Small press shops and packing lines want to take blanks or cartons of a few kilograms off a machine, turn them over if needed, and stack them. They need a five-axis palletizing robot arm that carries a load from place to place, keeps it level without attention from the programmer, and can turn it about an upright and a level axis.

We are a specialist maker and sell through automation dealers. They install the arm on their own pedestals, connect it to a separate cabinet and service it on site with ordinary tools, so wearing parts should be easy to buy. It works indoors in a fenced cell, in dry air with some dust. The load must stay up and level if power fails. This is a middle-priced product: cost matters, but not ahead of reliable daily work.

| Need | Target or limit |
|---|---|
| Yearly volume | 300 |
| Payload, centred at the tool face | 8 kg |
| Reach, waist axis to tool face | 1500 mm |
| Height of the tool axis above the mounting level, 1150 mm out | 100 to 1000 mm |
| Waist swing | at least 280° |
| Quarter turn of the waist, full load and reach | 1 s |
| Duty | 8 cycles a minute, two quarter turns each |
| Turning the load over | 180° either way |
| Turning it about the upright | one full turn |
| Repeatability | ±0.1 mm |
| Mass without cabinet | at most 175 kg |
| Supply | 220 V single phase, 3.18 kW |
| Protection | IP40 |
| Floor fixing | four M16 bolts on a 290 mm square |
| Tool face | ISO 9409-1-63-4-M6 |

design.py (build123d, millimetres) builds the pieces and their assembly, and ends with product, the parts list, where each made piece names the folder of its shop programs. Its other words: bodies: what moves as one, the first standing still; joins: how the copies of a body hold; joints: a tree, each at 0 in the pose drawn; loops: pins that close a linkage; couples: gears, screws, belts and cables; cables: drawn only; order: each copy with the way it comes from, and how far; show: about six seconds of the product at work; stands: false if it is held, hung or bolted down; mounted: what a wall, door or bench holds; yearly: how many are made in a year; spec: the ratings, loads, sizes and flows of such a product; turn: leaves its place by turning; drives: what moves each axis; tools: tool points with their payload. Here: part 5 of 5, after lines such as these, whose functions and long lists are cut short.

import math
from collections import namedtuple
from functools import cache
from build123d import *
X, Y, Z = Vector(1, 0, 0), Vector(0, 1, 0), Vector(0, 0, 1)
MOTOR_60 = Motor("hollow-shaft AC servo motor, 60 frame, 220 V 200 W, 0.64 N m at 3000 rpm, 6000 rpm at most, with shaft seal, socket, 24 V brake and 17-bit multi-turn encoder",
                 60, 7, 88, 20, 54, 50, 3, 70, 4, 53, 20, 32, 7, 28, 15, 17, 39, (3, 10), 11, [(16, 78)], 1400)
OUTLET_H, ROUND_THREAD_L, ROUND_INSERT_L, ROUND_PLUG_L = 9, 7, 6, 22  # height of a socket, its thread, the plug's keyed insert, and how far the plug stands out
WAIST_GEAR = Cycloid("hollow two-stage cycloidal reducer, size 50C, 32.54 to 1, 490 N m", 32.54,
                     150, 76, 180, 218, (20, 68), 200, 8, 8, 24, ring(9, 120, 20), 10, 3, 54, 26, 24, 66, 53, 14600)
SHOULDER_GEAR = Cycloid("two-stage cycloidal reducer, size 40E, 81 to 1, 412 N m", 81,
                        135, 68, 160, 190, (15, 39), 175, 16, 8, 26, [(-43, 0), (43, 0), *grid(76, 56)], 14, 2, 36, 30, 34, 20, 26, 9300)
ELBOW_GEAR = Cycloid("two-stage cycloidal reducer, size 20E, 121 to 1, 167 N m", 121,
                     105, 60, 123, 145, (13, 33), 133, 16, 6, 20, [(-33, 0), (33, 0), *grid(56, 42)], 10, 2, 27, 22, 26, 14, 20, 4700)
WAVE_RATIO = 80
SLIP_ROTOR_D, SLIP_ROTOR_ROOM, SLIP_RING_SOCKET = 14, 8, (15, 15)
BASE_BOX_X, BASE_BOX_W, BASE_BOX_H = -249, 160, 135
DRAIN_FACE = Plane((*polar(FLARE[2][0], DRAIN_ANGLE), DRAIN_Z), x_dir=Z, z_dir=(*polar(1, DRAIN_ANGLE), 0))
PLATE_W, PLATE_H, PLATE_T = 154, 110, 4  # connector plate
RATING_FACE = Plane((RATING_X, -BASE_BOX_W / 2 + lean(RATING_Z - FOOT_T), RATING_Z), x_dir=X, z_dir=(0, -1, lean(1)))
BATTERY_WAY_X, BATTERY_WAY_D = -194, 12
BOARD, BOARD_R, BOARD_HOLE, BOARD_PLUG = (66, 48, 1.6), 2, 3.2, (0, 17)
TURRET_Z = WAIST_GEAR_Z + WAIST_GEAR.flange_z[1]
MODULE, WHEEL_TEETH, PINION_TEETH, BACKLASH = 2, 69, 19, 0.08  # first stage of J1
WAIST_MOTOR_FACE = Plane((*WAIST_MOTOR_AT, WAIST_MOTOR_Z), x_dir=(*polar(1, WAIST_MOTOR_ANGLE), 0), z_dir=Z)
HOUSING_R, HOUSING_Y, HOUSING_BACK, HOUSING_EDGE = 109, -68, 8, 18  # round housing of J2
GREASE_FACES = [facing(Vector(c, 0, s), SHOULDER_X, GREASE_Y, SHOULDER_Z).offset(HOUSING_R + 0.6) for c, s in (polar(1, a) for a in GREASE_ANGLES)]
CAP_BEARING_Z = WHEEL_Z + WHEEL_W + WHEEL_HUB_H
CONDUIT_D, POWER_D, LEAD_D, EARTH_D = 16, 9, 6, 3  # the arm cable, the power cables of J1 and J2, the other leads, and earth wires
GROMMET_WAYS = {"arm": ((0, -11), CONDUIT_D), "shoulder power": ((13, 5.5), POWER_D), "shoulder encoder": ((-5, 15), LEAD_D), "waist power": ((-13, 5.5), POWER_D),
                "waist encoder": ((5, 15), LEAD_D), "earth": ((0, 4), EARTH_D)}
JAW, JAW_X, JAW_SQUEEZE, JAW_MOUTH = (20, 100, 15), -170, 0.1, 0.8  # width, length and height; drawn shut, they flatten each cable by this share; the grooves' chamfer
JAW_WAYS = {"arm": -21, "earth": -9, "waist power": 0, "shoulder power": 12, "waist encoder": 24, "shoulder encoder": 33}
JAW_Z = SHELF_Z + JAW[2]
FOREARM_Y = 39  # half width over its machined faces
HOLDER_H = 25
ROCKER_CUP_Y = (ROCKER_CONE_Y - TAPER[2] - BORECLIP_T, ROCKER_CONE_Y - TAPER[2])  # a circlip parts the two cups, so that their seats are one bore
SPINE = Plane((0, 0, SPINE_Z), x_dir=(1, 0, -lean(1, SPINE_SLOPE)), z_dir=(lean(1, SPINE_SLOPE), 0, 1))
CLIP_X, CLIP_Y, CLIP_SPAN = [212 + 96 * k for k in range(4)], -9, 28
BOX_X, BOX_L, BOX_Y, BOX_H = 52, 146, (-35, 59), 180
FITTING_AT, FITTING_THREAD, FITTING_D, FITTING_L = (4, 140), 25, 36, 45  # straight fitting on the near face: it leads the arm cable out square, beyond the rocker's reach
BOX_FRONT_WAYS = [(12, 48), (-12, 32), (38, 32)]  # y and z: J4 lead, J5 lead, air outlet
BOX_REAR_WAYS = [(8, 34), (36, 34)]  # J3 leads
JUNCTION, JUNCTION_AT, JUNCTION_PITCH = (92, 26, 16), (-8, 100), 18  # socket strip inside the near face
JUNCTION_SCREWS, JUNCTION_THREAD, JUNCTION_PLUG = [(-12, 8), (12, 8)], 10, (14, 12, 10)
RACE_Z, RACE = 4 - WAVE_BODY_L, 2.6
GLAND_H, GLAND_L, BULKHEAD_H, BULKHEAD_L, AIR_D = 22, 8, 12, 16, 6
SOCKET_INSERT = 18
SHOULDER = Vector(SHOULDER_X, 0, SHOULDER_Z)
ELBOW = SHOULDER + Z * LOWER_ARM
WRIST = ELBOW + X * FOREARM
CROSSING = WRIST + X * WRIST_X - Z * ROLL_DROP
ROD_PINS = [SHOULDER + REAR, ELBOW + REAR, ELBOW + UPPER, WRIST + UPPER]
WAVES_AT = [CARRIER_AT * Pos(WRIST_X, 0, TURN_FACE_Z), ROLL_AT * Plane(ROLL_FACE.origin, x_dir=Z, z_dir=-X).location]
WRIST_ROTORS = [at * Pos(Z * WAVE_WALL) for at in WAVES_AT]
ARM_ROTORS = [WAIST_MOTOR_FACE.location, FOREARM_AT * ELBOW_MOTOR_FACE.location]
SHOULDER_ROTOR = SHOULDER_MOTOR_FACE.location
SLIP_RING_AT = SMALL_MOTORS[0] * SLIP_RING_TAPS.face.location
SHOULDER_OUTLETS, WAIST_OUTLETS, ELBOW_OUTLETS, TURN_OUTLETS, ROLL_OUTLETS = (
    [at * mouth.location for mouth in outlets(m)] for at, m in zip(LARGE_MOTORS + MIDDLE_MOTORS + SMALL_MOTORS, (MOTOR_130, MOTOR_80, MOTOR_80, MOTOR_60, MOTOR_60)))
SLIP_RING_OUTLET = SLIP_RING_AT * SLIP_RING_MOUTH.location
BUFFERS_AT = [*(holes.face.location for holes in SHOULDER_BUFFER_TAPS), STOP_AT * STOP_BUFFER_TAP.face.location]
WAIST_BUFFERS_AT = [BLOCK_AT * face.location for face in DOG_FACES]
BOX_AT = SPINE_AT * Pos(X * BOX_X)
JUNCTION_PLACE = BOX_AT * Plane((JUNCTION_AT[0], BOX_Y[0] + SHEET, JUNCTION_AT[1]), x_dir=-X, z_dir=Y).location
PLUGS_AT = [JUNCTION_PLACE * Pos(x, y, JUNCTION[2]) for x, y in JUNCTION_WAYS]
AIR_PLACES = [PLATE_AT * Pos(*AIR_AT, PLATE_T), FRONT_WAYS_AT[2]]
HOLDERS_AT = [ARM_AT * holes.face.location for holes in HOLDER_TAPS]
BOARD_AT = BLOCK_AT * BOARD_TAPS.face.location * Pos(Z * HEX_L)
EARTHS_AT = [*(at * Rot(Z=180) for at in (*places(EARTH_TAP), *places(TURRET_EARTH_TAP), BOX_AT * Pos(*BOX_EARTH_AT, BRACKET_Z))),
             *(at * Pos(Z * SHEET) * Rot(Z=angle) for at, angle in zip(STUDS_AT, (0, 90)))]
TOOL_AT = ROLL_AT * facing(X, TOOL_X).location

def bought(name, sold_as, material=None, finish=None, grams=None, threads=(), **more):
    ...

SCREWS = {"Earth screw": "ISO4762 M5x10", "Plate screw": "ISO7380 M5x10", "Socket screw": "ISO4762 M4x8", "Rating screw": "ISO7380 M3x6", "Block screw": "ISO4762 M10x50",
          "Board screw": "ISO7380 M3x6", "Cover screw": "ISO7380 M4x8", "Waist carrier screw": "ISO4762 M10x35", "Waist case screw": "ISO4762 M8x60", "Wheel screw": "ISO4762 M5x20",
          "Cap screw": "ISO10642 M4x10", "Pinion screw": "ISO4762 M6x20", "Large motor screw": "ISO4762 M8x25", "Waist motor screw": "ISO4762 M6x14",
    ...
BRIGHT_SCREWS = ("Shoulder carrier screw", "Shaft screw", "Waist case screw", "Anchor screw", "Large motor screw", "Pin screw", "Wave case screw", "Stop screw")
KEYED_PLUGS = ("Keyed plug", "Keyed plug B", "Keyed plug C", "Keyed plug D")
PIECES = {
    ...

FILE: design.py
    **bought("Saddle clip", "saddle clip for two 6 mm cables, M4", "zinc steel", "brass", 3.5),
    **{name: {"bought": size, **({"finish": "zinc steel"} if name in BRIGHT_SCREWS else {})} for name, size in SCREWS.items()},
}


def some(piece, last=1, first=1):
    return [f"{piece}-{k}" for k in range(first, last + 1)]


def one(*pieces, k=1):
    return [f"{piece}-{k}" for piece in pieces]


def nth(piece, k, count):
    """The k-th set of so many copies."""
    return some(piece, k * count, (k - 1) * count + 1)


def motor_fixed(size, k=1):
    return one(*(f"{size} motor {part}" for part in ("frame", "cap", "stator", "brake", "encoder", "O-ring", "seal")), k=k) + nth(f"{size} motor bearing", k, 2)


def cycloid_case(joint):
    return one(*(f"{joint} reducer {part}" for part in ("case", "seal", "O-ring"))) + some(f"{joint} reducer bearing", 2)


def cycloid_carrier(joint, g):
    return one(f"{joint} reducer carrier") + some(f"{joint} reducer disc", 2) + some(f"{joint} reducer crank", g.cranks)


def wave_case(k):
    return one("Wave reducer case", "Wave reducer rollers", "Wave reducer O-ring", k=k)


def wave_output(k):
    return one("Wave reducer output", "Flexspline", k=k)


def wrist_rotor(k):
    return one("Small motor rotor", "Small key", "Wave generator", "Generator nut", k=k)


def on_pin(k):
    return nth("Eye bearing inner ring", k, 2) + one("Pin washer", "Pin nut", k=k) + (one("Rod pin", k=k) + nth("Pin screw", k, 4) if k < 4 else one("Lug pin", "Lug washer", "Lug screw"))


def in_eye(k):
    return one("Rod eye", "Eye cap", k=k) + nth("Eye bearing outer ring", k, 2) + nth("Eye cap screw", k, 4)


BODIES = {
    "base": one("Base"),
    "turret": one("Turret", "Cable cap", "Grommet", "Tube seal", "Wheel bearing outer ring", "Wheel spring", "Wheel shim", "Grease nipple", "Cap O-ring", "Rod anchor")
    + one("Earth terminal", "Lock washer", "Earth screw", k=2)
    + cycloid_case("Waist") + cycloid_case("Shoulder") + motor_fixed("Middle") + motor_fixed("Large")
    + some("Waist case screw", 8) + some("Cap screw", 4) + some("Grease plug", 4) + some("Waist motor screw", 4) + some("Large motor screw", 4) + some("Shoulder case screw", 16)
    + some("Anchor dowel", 2) + some("Anchor screw", 4) + on_pin(1) + some("Buffer stud", 2) + some("Buffer pad", 2)
    + one("Large power plug", "Middle power plug", "Encoder plug") + one("Encoder plug", k=3),
    "waist wheel": one("Waist reducer centre gear", "Waist reducer inner ring", "Waist wheel", "Wheel bearing inner ring") + some("Wheel screw", 6),
    "waist rotor": one("Middle motor rotor", "Middle key", "Waist pinion", "Pinion washer", "Pinion screw"),
    "shoulder rotor": one("Large motor rotor", "Large key", "Shoulder reducer input gear", "Shoulder end screw"),
    "lower arm": one("Lower arm", "Rocker shaft", "Rocker nut") + cycloid_carrier("Shoulder", SHOULDER_GEAR) + cycloid_carrier("Elbow", ELBOW_GEAR) + some("Shoulder carrier screw", 6)
    + some("Elbow carrier screw", 6) + some("Arm core plug", 2) + some("Conduit holder", 2) + some("Shaft screw", 12) + some("Taper bearing inner ring", 2)
    + some("Hub washer", 6) + some("Elbow washer", 6) + some("Print plug", 2) + one("Hub plug"),
    "forearm": one("Forearm", "Rod stop", "Box floor", "Box bracket", "Elbow box", "Box lid", "Lid seal", "Socket strip", "Conduit fitting", "Elbow nut")
    + cycloid_case("Elbow") + motor_fixed("Middle", 2)
    + some("Elbow case screw", 16) + some("Elbow motor screw", 4) + some("Grease plug", 6, 5) + some("Forearm core plug", 2) + some("Stop screw", 2)
    + one("Buffer stud", "Buffer pad", k=3) + some("Clinch nut", 10)
    + some("Earth terminal", 5, 3) + some("Lock washer", 5, 3) + one("Box earth screw") + some("Earth stud", 2) + some("Earth nut", 2)
    + some("Saddle clip", 4) + some("Clip screw", 8) + some("Bracket screw", 4) + some("Box screw", 3) + some("Lid screw", 7) + one(*KEYED_PLUGS) + some("Strip screw", 2)
    + some("Gland", 4) + one("Air bulkhead", k=2) + some("Panel nut", 6, 2) + some("Taper bearing outer ring", 4, 3) + some("Pivot seal", 3, 2)
    + some("Bore circlip", 3, 2) + some("Print plug", 4, 3) + one("Middle power plug", "Encoder plug", k=2),
    "elbow rotor": one("Middle motor rotor", "Middle key", k=2) + one("Elbow reducer input gear", "Elbow end screw"),
    "rocker": one("Rocker", "Rocker cap", "Pivot seal", "Bore circlip") + some("Taper bearing outer ring", 2) + some("Rocker cap screw", 4) + on_pin(2) + on_pin(3),
    "rear rod": one("Rear rod") + in_eye(1) + in_eye(2),
    "upper rod": one("Upper rod") + in_eye(3) + in_eye(4),
    "carrier": one("Wrist carrier", "Zero mark", "Mark screw", "Wrist pin", "Wrist sleeve", "Pivot nut") + some("Wrist pin screw", 4) + some("Taper bearing inner ring", 4, 3) + on_pin(4)
    + wave_case(1) + motor_fixed("Small") + some("Wave case screw", 8) + some("Small motor screw", 4) + one("Small motor plug", "Slip ring stator", "Slip ring plug")
    + some("Slip ring screw", 3),
    "turn rotor": wrist_rotor(1),
    "roll housing": one("Roll housing", "Guide tube", "Guide O-ring") + one("Zero mark", "Mark screw", k=2) + wave_output(1) + some("Output screw", 8) + wave_case(2) + motor_fixed("Small", 2)
    + nth("Wave case screw", 2, 8) + nth("Small motor screw", 2, 4) + one("Slip ring rotor", "Motor cover") + one("Small motor plug", k=2) + some("Motor cover screw", 3),
    "roll rotor": wrist_rotor(2) + one("Shaft plug"),
    "tool": one("Tool flange", "Adapter ring", "Output plug") + wave_output(2) + nth("Output screw", 2, 8),
}


def hinge(name, on, moves, at, axis, **more):
    return {"name": name, "type": "hinge", "on": on, "moves": moves, "at": list(at), "axis": list(axis), **more}


def unit(follows, drive, ratio, *between):
    return {"follows": follows, "drive": drive, "ratio": ratio, "between": list(between), "unit": True}


def drive(joint, size, k, rated, peak, speed):
    return {"joint": joint, "by": one(f"{size} motor stator", f"{size} motor rotor", k=k), "rated": rated, "peak": peak, "speed": speed, "brake": True}


def put(copies, way=None, travel=60):
    return {"put": copies, **({"from": list(way), "travel": travel} if way is not None else {})}


def built(name, steps, way, travel):
    """Put together on the bench, then fitted as one."""
    return [{"group": name, "steps": steps}, put(["@" + name], way, travel)]


def motor_steps(size, k, out):
    """A motor with the key in its shaft; out is the way that the key's seat faces."""
    return [put(motor_fixed(size, k) + one(f"{size} motor rotor", k=k)), put(one(f"{size} key", k=k), out, 10)]


def taper(k):
    return one("Taper bearing outer ring", "Taper bearing inner ring", k=k)


def rod_steps(tube, eyes, along, opens):
    steps = [put(one(tube))] + [put(one("Rod eye", k=k), along * side, 20) for k, side in zip(eyes, (-1, 1))]
    return steps + [put(one("Eye bearing outer ring", "Eye bearing inner ring", k=2 * k - 1 + j), way, 40) for k, way in zip(eyes, opens) for j in (0, 1)]


def close_eye(k, way):
    return [put(one(piece, k=k), way, 25) for piece in ("Pin washer", "Pin nut", "Eye cap")] + [put(nth("Eye cap screw", k, 4), way, 15)]


def pin_steps(k):
    return [put(one("Rod pin", k=k), -Y, 75), put(nth("Pin screw", k, 4), -Y, 15), *close_eye(k, Y)]


def wrist_motor(k, way, out):
    steps = motor_steps("Small", k, out) + [put(one("Wave generator", k=k), -way, 30), put(one("Generator nut", k=k), -way, 15)]
    steps += [put(one("Shaft plug"), -way, 12)] * (k == 2)
    return built(f"wrist motor {k}", steps, way, 150) + [put(nth("Small motor screw", k, 4), way, 110)]


def screw_on(piece, at, k=1):
    return put(one(piece, k=k), Plane(at).z_dir, 12)


def buffer_steps(name, places_at, first=1):
    return [put(one(f"{name} stud", f"{name} pad", k=k), Plane(at).z_dir, 15) for k, at in enumerate(places_at, first)]


def earth_steps(k, fastener, way):
    return [put(one("Earth terminal", k=k), way, 12), put(one("Lock washer", k=k), way, 12), put([fastener], way, 20)]


UP, AHEAD = SPINE.z_dir, SPINE.x_dir
ORDER = [
    put(one("Base")), put(one("Cable tube"), Z, 30), put(one("Base O-ring"), Z, 170), *earth_steps(1, "Earth screw-1", -Z),
    screw_on("Grease plug", DRAIN_FACE.location, 7), put(some("Block dowel", 2), Z, 15),
    *built("stop block", [
        put(one("Stop block")), put(some("Standoff", 4), -X, 45),
        put(one("Battery board"), -X, 35), put(some("Board screw", 4), -X, 35), put(one("Battery cover"), -X, 10), put(some("Cover screw", 4), -X, 12)], Z, 20),
    put(some("Block screw", 4), Z, 100), *buffer_steps("Waist buffer", WAIST_BUFFERS_AT),
    *built("turret", [
        put(one("Turret")), *buffer_steps("Buffer", BUFFERS_AT[:2]),
        *built("cap", [put(one("Cable cap")), put(one("Tube seal"), -Z, 30), put(one("Cap O-ring"), Z, 50)], -Z, 130),
        put(some("Cap screw", 4), -Z, 20), put(one("Wheel shim"), -Z, 90), put(one("Wheel spring"), -Z, 90),
        *built("waist reducer", [put(cycloid_case("Waist") + cycloid_carrier("Waist", WAIST_GEAR) + one("Waist reducer centre gear", "Waist reducer inner ring", "Waist reducer outer ring")),
                                 put(one("Waist wheel"), Z, 40), put(some("Wheel screw", 6), Z, 30), put(one("Wheel bearing outer ring", "Wheel bearing inner ring"), Z, 20)], -Z, 90),
        put(some("Waist case screw", 8), -Z, 70)], Z, 170),
    put(some("Waist carrier screw", 9), -Z, 40), put(one("Grommet"), Z, 15), put(one("Tube bush"), -Z, 15),
    *built("waist motor", motor_steps("Middle", 1, WAIST_MOTOR_FACE.x_dir) + [put(one(piece), -Z, 40) for piece in ("Waist pinion", "Pinion washer", "Pinion screw")], Z, 60),
    put(some("Waist motor screw", 4), Z, 140), *earth_steps(2, "Earth screw-2", Z),
    put(cycloid_case("Shoulder") + cycloid_carrier("Shoulder", SHOULDER_GEAR), -Y, 60), put(some("Shoulder case screw", 16), -Y, 50),
    *built("shoulder motor", motor_steps("Large", 1, X) + [put(one(piece), -Y, 60) for piece in ("Shoulder reducer input gear", "Shoulder end screw")], Y, 100),
    put(some("Large motor screw", 4), Y, 160),
    put(one("Grease nipple"), GREASE_FACES[0].z_dir, 10), *(put(one("Grease plug", k=k), way, 12) for k, way in ((1, GREASE_FACES[1].z_dir), (2, Z), (3, Z), (4, -X))),
    *built("lower arm", [put(one("Lower arm")), put(some("Arm core plug", 2), Y, 12), put(some("Print plug", 2), -X, 15), put(one("Hub plug"), -Y, 15),
                         put(some("Conduit holder", 2), -Y, 12)], -Y, 60),
    put(some("Hub washer", 6), -Y, 35), put(some("Shoulder carrier screw", 6), -Y, 75),
    *built("forearm", [
        put(one("Forearm")), put(some("Forearm core plug", 2), Y, 12), put(some("Print plug", 4, 3), UP, 15), put(some("Grease plug", 6, 5), Y, 12),
        put(one("Bore circlip", k=2), -Y, 35), put(one("Bore circlip", k=3), Y, 35), put(taper(3), -Y, 35), put(taper(4), Y, 35), put(one("Pivot seal", k=2), -Y, 12), put(one("Pivot seal", k=3), Y, 12),
        put(cycloid_case("Elbow") + cycloid_carrier("Elbow", ELBOW_GEAR), -Y, 50), put(some("Elbow case screw", 16), -Y, 40),
        *built("elbow motor", motor_steps("Middle", 2, X) + [put(one(piece), -Y, 45) for piece in ("Elbow reducer input gear", "Elbow end screw")], Y, 70),
        put(some("Elbow motor screw", 4), Y, 140),
        put(one("Rod stop"), -Y, 20), put(some("Stop screw", 2), -Y, 30), *buffer_steps("Buffer", BUFFERS_AT[2:], 3)], Y, 50),
    put(some("Elbow washer", 6), -Y, 35), put(some("Elbow carrier screw", 6), -Y, 60), put(one("Rocker shaft"), -Y, 40), put(some("Shaft screw", 12), -Y, 40),

    *built("wrist", [
        put(one("Wrist carrier")), put(one("Lug pin"), -Y, 30), put(one("Lug washer"), Y, 12), put(one("Lug screw"), Y, 25),
        put(wave_case(1) + wave_output(1), -Z, 20), put(some("Wave case screw", 8), -Z, 30), *wrist_motor(1, Z, X),
        *built("guide", [put(one("Guide tube")), put(one("Guide O-ring"), Z, 180)], -Z, 190), put(one("Slip ring stator", "Slip ring rotor"), Z, 30), put(some("Slip ring screw", 3), Z, 30),
        put(one("Roll housing"), -Z, 30), put(some("Output screw", 8), -Z, 40),
        put(wave_case(2) + wave_output(2), X, 20), put(one("Output plug"), X, 12), put(nth("Wave case screw", 2, 8), X, 30), *wrist_motor(2, -X, Z),
        put(one("Motor cover"), -X, 10), put(some("Motor cover screw", 3), -X, 12),
        put(one("Tool flange"), X, 45), put(nth("Output screw", 2, 8), X, 40), put(one("Adapter ring"), X, 15), put(some("Zero mark", 2), X, 10), put(some("Mark screw", 2), X, 15),
        screw_on("Small motor plug", ROLL_OUTLETS[0], 2)], X, 80),
    put(one("Wrist sleeve"), Y, 40), put(one("Wrist pin"), -Y, 140), put(some("Wrist pin screw", 4), -Y, 15), put(one("Pivot nut"), Y, 15),
    *built("upper rod", rod_steps("Upper rod", (3, 4), X, (Y, -Y)), -Y, 50), *close_eye(4, -Y),
    *built("rocker", [put(one("Rocker")), put(one("Bore circlip"), -Y, 30), put(taper(1), Y, 30), put(one("Pivot seal"), Y, 12)], -Y, 60),
    put(taper(2), -Y, 30), put(one("Rocker nut"), -Y, 15), put(one("Rocker cap"), -Y, 12), put(some("Rocker cap screw", 4), -Y, 20), *pin_steps(3),
    put(some("Anchor dowel", 2), -Y, 15), put(one("Rod anchor"), -Y, 20), put(some("Anchor screw", 4), -Y, 35),
    *built("rear rod", rod_steps("Rear rod", (1, 2), Z, (Y, Y)), -X, 60), *pin_steps(1), *pin_steps(2),
    put(one("Box floor"), UP, 20), *built("bracket", [put(one("Box bracket")), put(some("Clinch nut", 7, 5), Y, 10), put(some("Clinch nut", 10, 8), -Y, 10)], UP, 20),
    put(some("Bracket screw", 4), UP, 15), *earth_steps(3, "Box earth screw-1", UP),
    *built("box", [
        put(one("Elbow box")), *({"put": [nut], "path": [[0, -10, 0], list(UP * BOX_H)]} for nut in some("Clinch nut", 4)),
        put(one("Earth stud"), -Y, 15), *earth_steps(4, "Earth nut-1", Y), put(one("Conduit fitting"), -Y, 15), put(one("Elbow nut"), Y, 15),
        put(one("Socket strip", *KEYED_PLUGS), Y, 100), put(some("Strip screw", 2), -Y, 12),
        put(some("Gland", 2) + one("Air bulkhead", k=2), AHEAD, 22), put(some("Panel nut", 4, 2), -AHEAD, 20), put(some("Gland", 4, 3), -AHEAD, 15),
        put(some("Panel nut", 6, 5), AHEAD, 15)], UP, 40),
    put(some("Box screw", 3), -Y, 12),
    *built("lid", [put(one("Box lid")), put(one("Lid seal"), -UP, 10), put(one("Earth stud", k=2), Y, 15), *earth_steps(5, "Earth nut-2", -Y)], Y, 100),
    put(some("Lid screw", 7), Y, 12), put(some("Saddle clip", 4), UP, 12), put(some("Clip screw", 8), UP, 12),
    screw_on("Large power plug", SHOULDER_OUTLETS[0]), screw_on("Small motor plug", TURN_OUTLETS[0]), screw_on("Slip ring plug", SLIP_RING_OUTLET),
    *(screw_on("Middle power plug", at[0], k) for k, at in enumerate((WAIST_OUTLETS, ELBOW_OUTLETS), 1)),
    *(screw_on("Encoder plug", at[1], k) for k, at in enumerate((WAIST_OUTLETS, ELBOW_OUTLETS, SHOULDER_OUTLETS), 1)),
    *built("plate", [put(one("Connector plate")), put(one("Power socket", "Base socket"), -X, 25), put(some("Socket screw", 8), -X, 12), put(one("Air bulkhead"), -X, 22),
                     put(one("Panel nut"), X, 20), *built("shelf", [put(one("Clamp shelf")), put(some("Clinch nut", 12, 11), -Z, 10)], X, 25), put(some("Shelf screw", 2), X, 15),
                     put(one("Clamp jaw"), Z, 20), put(one("Clamp jaw", k=2), Z, 20), put(some("Jaw screw", 2), Z, 40)], -X, 100),
    put(some("Plate screw", 6), -X, 15), put(one("Base cover"), -Z, 10), put(some("Base cover screw", 8), -Z, 12),
    put(one("Rating plate"), RATING_FACE.z_dir, 10), put(some("Rating screw", 4), RATING_FACE.z_dir, 10),
]

# The centre gear stands on the reducer's own bearing. The wheel bearing only steadies its top: its outer ring slides in the cap, under the wave washer.
JOINS = [["Cable tube-1", "Base-1", "press"], ["Tube seal-1", "Cable cap-1", "press"], ["Lid seal-1", "Box lid-1", "glue"], ["Adapter ring-1", "Tool flange-1", "glue"],
         ["Earth stud-1", "Elbow box-1", "press"], ["Earth stud-2", "Box lid-1", "press"],
         ["Output plug-1", "Wave reducer output-2", "press"], ["Shaft plug-1", "Small motor rotor-2", "press"],
         *([f"Clinch nut-{k}", sheet, "press"] for k, sheet in enumerate(4 * one("Elbow box") + 6 * one("Box bracket") + 2 * one("Clamp shelf"), 1)),
         ["Wheel bearing inner ring-1", "Waist reducer centre gear-1", "press"], ["Grommet-1", "Cable cap-1", "press"], ["Tube bush-1", "Base-1", "press"],
         *([dowel, "Base-1", "press"] for dowel in some("Block dowel", 2)),
         *([f"Bore circlip-{k}", seat, "snap"] for k, seat in enumerate(one("Rocker") + 2 * one("Forearm"), 1)),
         *([cone, "Rocker shaft-1", "press"] for cone in some("Taper bearing inner ring", 2)),
         *([plug, "Lower arm-1", "press"] for plug in some("Arm core plug", 2)), *([plug, "Forearm-1", "press"] for plug in some("Forearm core plug", 2)),
         *([dowel, "Turret-1", "press"] for dowel in some("Anchor dowel", 2)),
         *([f"Taper bearing outer ring-{k}", seat, "press"] for k, seat in enumerate(2 * one("Rocker") + 2 * one("Forearm"), 1)),
         *([f"Pivot seal-{k}", seat, "press"] for k, seat in enumerate(one("Rocker") + 2 * one("Forearm"), 1)),
         *([f"Rod eye-{k}", tube, "weld"] for k, tube in enumerate(2 * one("Rear rod") + 2 * one("Upper rod"), 1))]  # TIG fillets, set to length in a jig


def along(at, distance):
    """A point on the axis of a socket, gland or outlet."""
    return (at * Pos(Z * distance)).position


def cable(d, finish, *stretches):
    """Each stretch is a body and the corners that it carries; the cable rounds them as widely as the legs allow, up to a fourth number."""
    corners = [(body, Vector(*tuple(p)[:3]), (*p, 999)[3]) for body, *points in stretches for p in points]
    legs = [b[1] - a[1] for a, b in zip(corners, corners[1:])]
    slant = [0, *(math.tan(math.radians(a.get_angle(b)) / 2) for a, b in zip(legs, legs[1:])), 0]
    through = [[corners[0][0], corners[0][1], legs[0]]]
    for k, (body, at, widest) in enumerate(corners[1:-1], 1):
        reach = slant[k] * min(widest, legs[k - 1].length / (slant[k - 1] + slant[k]), legs[k].length / (slant[k] + slant[k + 1]))
        through += [[body, at - legs[k - 1].normalized() * reach, legs[k - 1]], [body, at + legs[k].normalized() * reach, legs[k]]]
    through.append([corners[-1][0], corners[-1][1], legs[-1]])
    kept = [p for p, q in zip(through, through[1:]) if (q[1] - p[1]).length > 1] + through[-1:]
    return {"d": d, "finish": finish, "through": [[body, list(at), list(way.normalized())] for body, at, way in kept]}


def into(outlet, run):
    """Straight into a round plug."""
    return along(outlet, ROUND_PLUG_L + run), along(outlet, ROUND_PLUG_L)


def through_waist(way, level, reach, *from_socket):
    """From a socket through its groove in the jaws, round the hollow of the base in a loose loop at this level, and up the cable tube."""
    (x0, y0), y = GROMMET_WAYS[way][0], JAW_WAYS[way]
    side = math.copysign(reach, y0)
    return ("base", *(from_socket or [(SOCKET_BACK, y, JAW_Z)]), (LOOP_START, y, JAW_Z, 80), (LOOP_START + 0.6 * abs(side - y) + 50, side, level, 80), (abs(reach), side, level),
            (abs(reach), y0, level), (x0, y0, level))


def over_cap(way, z, *radius):
    return (*GROMMET_WAYS[way][0], z, *radius)


def from_terminal(k, *corners):
    """Out of an earth terminal's barrel, then through corners in the terminal's own frame."""
    return [(EARTHS_AT[k] * Pos(*p)).position for p in ((17, 0, 2.5), (27, 0, 2.5), *corners)]


def in_box(x, y, z, *radius):
    return (*(BOX_AT * Pos(x, y, z)).position, *radius)


def on_spine(x, y, z, *radius):
    return in_box(x - BOX_X, y, z, *radius)


def from_plug(k, out):
    return along(PLUGS_AT[k], JUNCTION_PLUG[2]), along(PLUGS_AT[k], JUNCTION_PLUG[2] + out)


def to_wrist(k, side, *in_the_box):
    """From its plug out of a front gland and along the forearm under the clips."""
    (y, z), lie = BOX_FRONT_WAYS[k], LEAD_D / 2 + 0.2
    return ("forearm", *from_plug(k, 22), *in_the_box, in_box(BOX_L / 2 + GLAND_H + 12, y, z, 20), on_spine(CLIP_X[0] - 17, CLIP_Y + side * lie, lie, 20),
            on_spine(CLIP_X[-1] + 26, CLIP_Y + side * lie, lie, 28))


def to_elbow_motor(k, in_the_box, *loop):
    y, z = BOX_REAR_WAYS[k]
    return ("forearm", *from_plug(2 + k, 30), *in_the_box, in_box(-BOX_L / 2 - GLAND_H - 28, y, z, 32), *loop, *into(ELBOW_OUTLETS[k], 22))


SOCKET_BACK, LOOP_START = BASE_BOX_X - PLATE_T + SOCKET_INSERT, -125
HOLDS = [along(at, HOLDER_H) for at in HOLDERS_AT]
IN_FITTING = (FITTING_AT[0], BOX_Y[0] - FITTING_L / 2)
STRIP_Z = (JUNCTION_AT[1] - JUNCTION[1] / 2, JUNCTION_AT[1] + JUNCTION[1] / 2)
BATTERY_PLUG = (BOARD_AT * Pos(*BOARD_PLUG, BOARD[2])).position
J5_LEAD_Z = MOTOR_60.frame / 2 + 7  # it lies between the motor and the barrel's roof, and is plugged in when the motor is home
JACKET, AIR_TUBE, EARTH = "black rubber", "blue plastic", "green rubber"

# The cabinet is left out, and the arm works in a fenced cell. The rails come in at the two sockets of the base:
#   motor bus   power socket, 27 ways   five servo amplifiers with fuses and overload trips on 220 V single phase, 3.2 kVA; the stop button's safety relay opens
#                                       their contactor and the brake rail
#   brakes      power socket, 6 ways    24 V, 3 A; one output of each amplifier, 0.9 A (J2), 0.5 A (J1, J3), 0.3 A (J4, J5), and a common return
#   encoders    base socket, 20 ways    5 V, 0.2 A each, from the amplifier's RS-485 port; behind the socket, 3.6 V, 0.5 mA from the fused battery board joins them
#   earth       power socket, frame     a wire and a locked screw or stud of their own for base, turret, and the elbow box's bracket, shell and lid; their seats are masked from
#                                       the coat, and so is the box's floor where that screw clamps it; each power lead earths its motor and the link that carries it
#   air         bulkhead union          0.5 to 0.7 MPa, for the tool
# J1  amplifier 1, 4.8 A, 14 A for 3 s   two 10 A contacts a phase; power and brake 4 x 1 + 2 x 0.5 mm2 to an M17 plug; encoder 3 pairs to an M12 plug
# J2  amplifier 2, 9.5 A, 22 A for 3 s   three contacts a phase; power and brake 4 x 1.5 + 2 x 0.5 mm2 to an M23 plug; encoder 3 pairs to an M12 plug
# J3  amplifier 3, 4.8 A, 14 A for 3 s   two contacts a phase; arm cable, then plug C (power and brake, 4 x 0.75 + 2 x 0.25 mm2) to an M17 plug and plug D (encoder) to an M12 plug
# J4  amplifier 4, 1.7 A, 5 A for 3 s    arm cable, then plug A: one lead for power, brake and encoder, to an M16 plug
# J5  amplifier 5, 1.7 A, 5 A for 3 s    arm cable, then plug B: one such lead to the slip ring's M15 plug; the rotor's lead runs down the guide tube to an M16 plug
# From the grommet to its first holder the arm cable is 490 mm long, and lies slack with J2 fully forward
# From its upper holder to the fitting it is cut to 490 mm. So long, it bows out round the rocker, 10 mm or more clear of it in every pose
# Between the grommet and the jaws every cable lies free for 590 mm or more, so J1 twists it by 270 degrees a metre at most; they are torsion cables for 360
# The arm cable has the air tube in its core. It ends at the power socket, and its encoder cores loop on to the base socket.
# There and in the elbow box its cores are drawn as one lead
CABLES = [
    cable(CONDUIT_D, JACKET, through_waist("arm", 24, 107), ("turret", over_cap("arm", 447), (-10, -102, 420), (46, -146, 400)),
          ("lower arm", (143, -222, 440), HOLDS[0] - Z * 60, HOLDS[0] + Z * 40, HOLDS[1] - Z * 40, (*(HOLDS[1] + Z * 40), 160)),
          ("forearm", (188, -250, 1095, 110), (224, -208, 1200), in_box(FITTING_AT[0], -135, FITTING_AT[1]), in_box(*IN_FITTING, FITTING_AT[1]))),
    cable(POWER_D, JACKET, through_waist("waist power", 36, 94), ("turret", over_cap("waist power", 380), (10, 56, 392), (84, 70, 350), *into(WAIST_OUTLETS[0], 45))),
    cable(LEAD_D, JACKET, through_waist("waist encoder", 76, 83), ("turret", over_cap("waist encoder", 356, 30), (62, 62, 378), *into(WAIST_OUTLETS[1], 30))),
    cable(POWER_D, JACKET, through_waist("shoulder power", 58, 88, (SOCKET_BACK, 0, 78), (-222, 0, 78), (-196, JAW_WAYS["shoulder power"], JAW_Z, 40)),
          ("turret", over_cap("shoulder power", 412), (13, 114, 424), *into(SHOULDER_OUTLETS[0], 20))),
    cable(LEAD_D, JACKET, through_waist("shoulder encoder", 68, 85),
          ("turret", over_cap("shoulder encoder", 350, 22), (-50, 18, 358), (-94, -50, 372), (-94, -50, 420), (-35, -10, 430), (30, 172, 430), *into(SHOULDER_OUTLETS[1], 25))),
    cable(LEAD_D, JACKET, to_elbow_motor(0, [in_box(-10, 22, 62), in_box(-30, *BOX_REAR_WAYS[0])], (62, 42, 975), (118, 70, 919))),
    cable(LEAD_D, JACKET, to_elbow_motor(1, [in_box(-32, *BOX_REAR_WAYS[1])], (58, 58, 972), (125, 98, 919))),
    cable(LEAD_D, JACKET, to_wrist(0, 1, in_box(28, *BOX_FRONT_WAYS[0])), ("carrier", (712, 70, 1062), (778, 110, 1085), *into(TURN_OUTLETS[0], 24))),
    cable(LEAD_D, JACKET, to_wrist(1, -1, in_box(-4, 10, 58), in_box(14, *BOX_FRONT_WAYS[1])), ("carrier", (712, 14, 1096), (728, 80, 1132), *into(SLIP_RING_OUTLET, 35))),
    cable(LEAD_D, JACKET, ("roll housing", along(SLIP_RING_AT, SLIP_ROTOR_ROOM), (*(CROSSING + Z * J5_LEAD_Z), 18), CROSSING + Vector(-84, 0, J5_LEAD_Z), CROSSING + Vector(-84, 82, 0),
                           *into(ROLL_OUTLETS[0], 21))),
    cable(LEAD_D, "grey rubber", ("forearm", in_box(*IN_FITTING, FITTING_AT[1] - 3.5), in_box(FITTING_AT[0], 8, FITTING_AT[1] - 3.5),
                                  *(along(JUNCTION_PLACE, JUNCTION[2] + out) for out in (25, 0)))),
    cable(AIR_D, AIR_TUBE, ("forearm", in_box(*IN_FITTING, FITTING_AT[1] + 3.5), in_box(FITTING_AT[0], BOX_FRONT_WAYS[2][0], FITTING_AT[1] + 3.5, 25),
                            in_box(25, *BOX_FRONT_WAYS[2]), along(AIR_PLACES[1], 4 - BULKHEAD_L))),
    cable(AIR_D, AIR_TUBE, ("base", along(AIR_PLACES[0], 4 - BULKHEAD_L), along(AIR_PLACES[0], -35), (-200, JAW_WAYS["arm"], JAW_Z), (JAW_X - JAW[0] / 2, JAW_WAYS["arm"], JAW_Z))),
    cable(4, "red rubber", ("base", BATTERY_PLUG, (BATTERY_WAY_X, 0, BATTERY_PLUG.Z), (BATTERY_WAY_X, 0, 102), (-212, 44, 95), (SOCKET_BACK, 44, 95))),
    cable(LEAD_D, "grey rubber", ("base", (SOCKET_BACK, 27, 88), (SOCKET_BACK + 22, 27, 88), (SOCKET_BACK + 22, -20, 88), (SOCKET_BACK, -20, 88))),
    cable(EARTH_D, EARTH, ("base", *from_terminal(0), (-48, -40, 100), (-150, -22, 100), (SOCKET_BACK, -22, 100))),
    cable(EARTH_D, EARTH, through_waist("earth", 48, 92), ("turret", over_cap("earth", 338, 12), (0, 44, 338), *from_terminal(1, (27, 0, 40))[::-1])),
    cable(EARTH_D, EARTH, ("forearm", *from_terminal(2), in_box(-2, -25, 40), in_box(-2, -25, STRIP_Z[0]))),
    cable(EARTH_D, EARTH, ("forearm", *from_terminal(3), in_box(-12, -25, 72), in_box(-12, -25, STRIP_Z[0]))),
    cable(EARTH_D, EARTH, ("forearm", *from_terminal(4), in_box(-20, 48, 80), in_box(-56, 44, 80), in_box(-56, 40, 150),  # slack, to lift the lid off
                           in_box(-36, -25, 150), in_box(-36, -25, STRIP_Z[1]))),
]

product = {
    "name": "Five-axis palletizing robot arm, 1500 mm, 8 kg",
    "yearly": 300,
    "pieces": PIECES,
    "bodies": BODIES,
    "joins": JOINS,
    "joints": [
        hinge("waist", "base", "turret", (0, 0, TURRET_Z), Z, range=[-160, 160]),
        hinge("shoulder", "turret", "lower arm", SHOULDER + Y * HOUSING_Y, -Y, range=[-70, 23]),
        # From 165 to 60 degrees between the links. The controller also keeps the forearm's slope within -70 and +30 degrees, so the range that is
        # left depends on the shoulder; it is listed for an angle at which all but 5 degrees of it is free
        hinge("elbow", "lower arm", "forearm", ELBOW - Y * FOREARM_Y, Y, range=[-75, 30], after={"shoulder": -45}),
        hinge("rocker", "lower arm", "rocker", ELBOW + Y * ROCKER_CUP_Y[0], Y),
        hinge("rear rod", "turret", "rear rod", ROD_PINS[0], Y),
        hinge("wrist pivot", "forearm", "carrier", WRIST, Y),
        hinge("upper rod", "rocker", "upper rod", ROD_PINS[2], Y),
        hinge("turn", "carrier", "roll housing", WAVES_AT[0].position + Z * RACE_Z, Z, range=[-360, 360]),
        hinge("roll", "roll housing", "tool", WAVES_AT[1].position - X * RACE_Z, X, range=[-360, 360]),
        hinge("waist wheel", "turret", "waist wheel", (0, 0, CAP_BEARING_Z), Z),
        hinge("waist rotor", "turret", "waist rotor", ARM_ROTORS[0].position, Z),
        hinge("shoulder rotor", "turret", "shoulder rotor", SHOULDER_ROTOR.position, -Y),
        hinge("elbow rotor", "forearm", "elbow rotor", ARM_ROTORS[1].position, Y),
        hinge("turn rotor", "carrier", "turn rotor", WRIST_ROTORS[0].position, Z),
        hinge("roll rotor", "roll housing", "roll rotor", WRIST_ROTORS[1].position, X)],
    "loops": [{"between": ["rear rod", "rocker"], "at": list(ROD_PINS[1]), "axis": list(Y)}, {"between": ["upper rod", "carrier"], "at": list(ROD_PINS[3]), "axis": list(Y)}],
    "couples": [
        unit("waist wheel", "waist", -WAIST_GEAR.ratio, "Waist reducer centre gear-1", "Waist reducer crank-1"),
        {"follows": "waist rotor", "drive": "waist wheel", "ratio": -WHEEL_TEETH / PINION_TEETH, "between": ["Waist pinion-1", "Waist wheel-1"]},
        unit("shoulder rotor", "shoulder", SHOULDER_GEAR.ratio, "Shoulder reducer input gear-1", "Shoulder reducer crank-1"),
        unit("elbow rotor", "elbow", -ELBOW_GEAR.ratio, "Elbow reducer input gear-1", "Elbow reducer crank-1"),
        unit("turn rotor", "turn", -WAVE_RATIO, "Wave generator-1", "Flexspline-1"),
        unit("roll rotor", "roll", -WAVE_RATIO, "Wave generator-2", "Flexspline-2")],
    # J1 is rated by its motor (2.39 N m x 118.2 x 0.8), the other four by their reducers. At these speeds the motors run at 4330, 3000, 5500, 5500 and 5500 rpm.
    "drives": [drive("waist", "Middle", 1, 226, 678, 219.8), drive("shoulder", "Large", 1, 412, 1029, 222.2), drive("elbow", "Middle", 2, 167, 412, 272.7),
               drive("turn", "Small", 1, 34, 74, 412.5), drive("roll", "Small", 2, 34, 74, 412.5)],
    "tools": [{"on": "Tool flange-1", "at": list(TOOL_AT.position), "payload_kg": 8}],
    "cables": CABLES,
    "order": ORDER,
    "stands": False,
    "mounted": ["Base-1"],
    "show": [{"move": {"shoulder": -48, "elbow": -8}, "seconds": 1.1}, {"move": {"shoulder": -10, "elbow": -22}, "seconds": 0.9},
             {"move": {"waist": -100, "turn": 90, "roll": 180}, "seconds": 1.4}, {"move": {"shoulder": -55, "elbow": -15}, "seconds": 1},
             {"move": {"shoulder": 0, "elbow": 0, "waist": 0, "turn": 0, "roll": 0}, "seconds": 1.6}],
    "spec": {"grams": 155000,
             "volts": 220, "watts": 3180, "ip": 40, "mates": [["Tool flange-1", "PCD 63"], ["Base-1", "holes 290"]]},
}
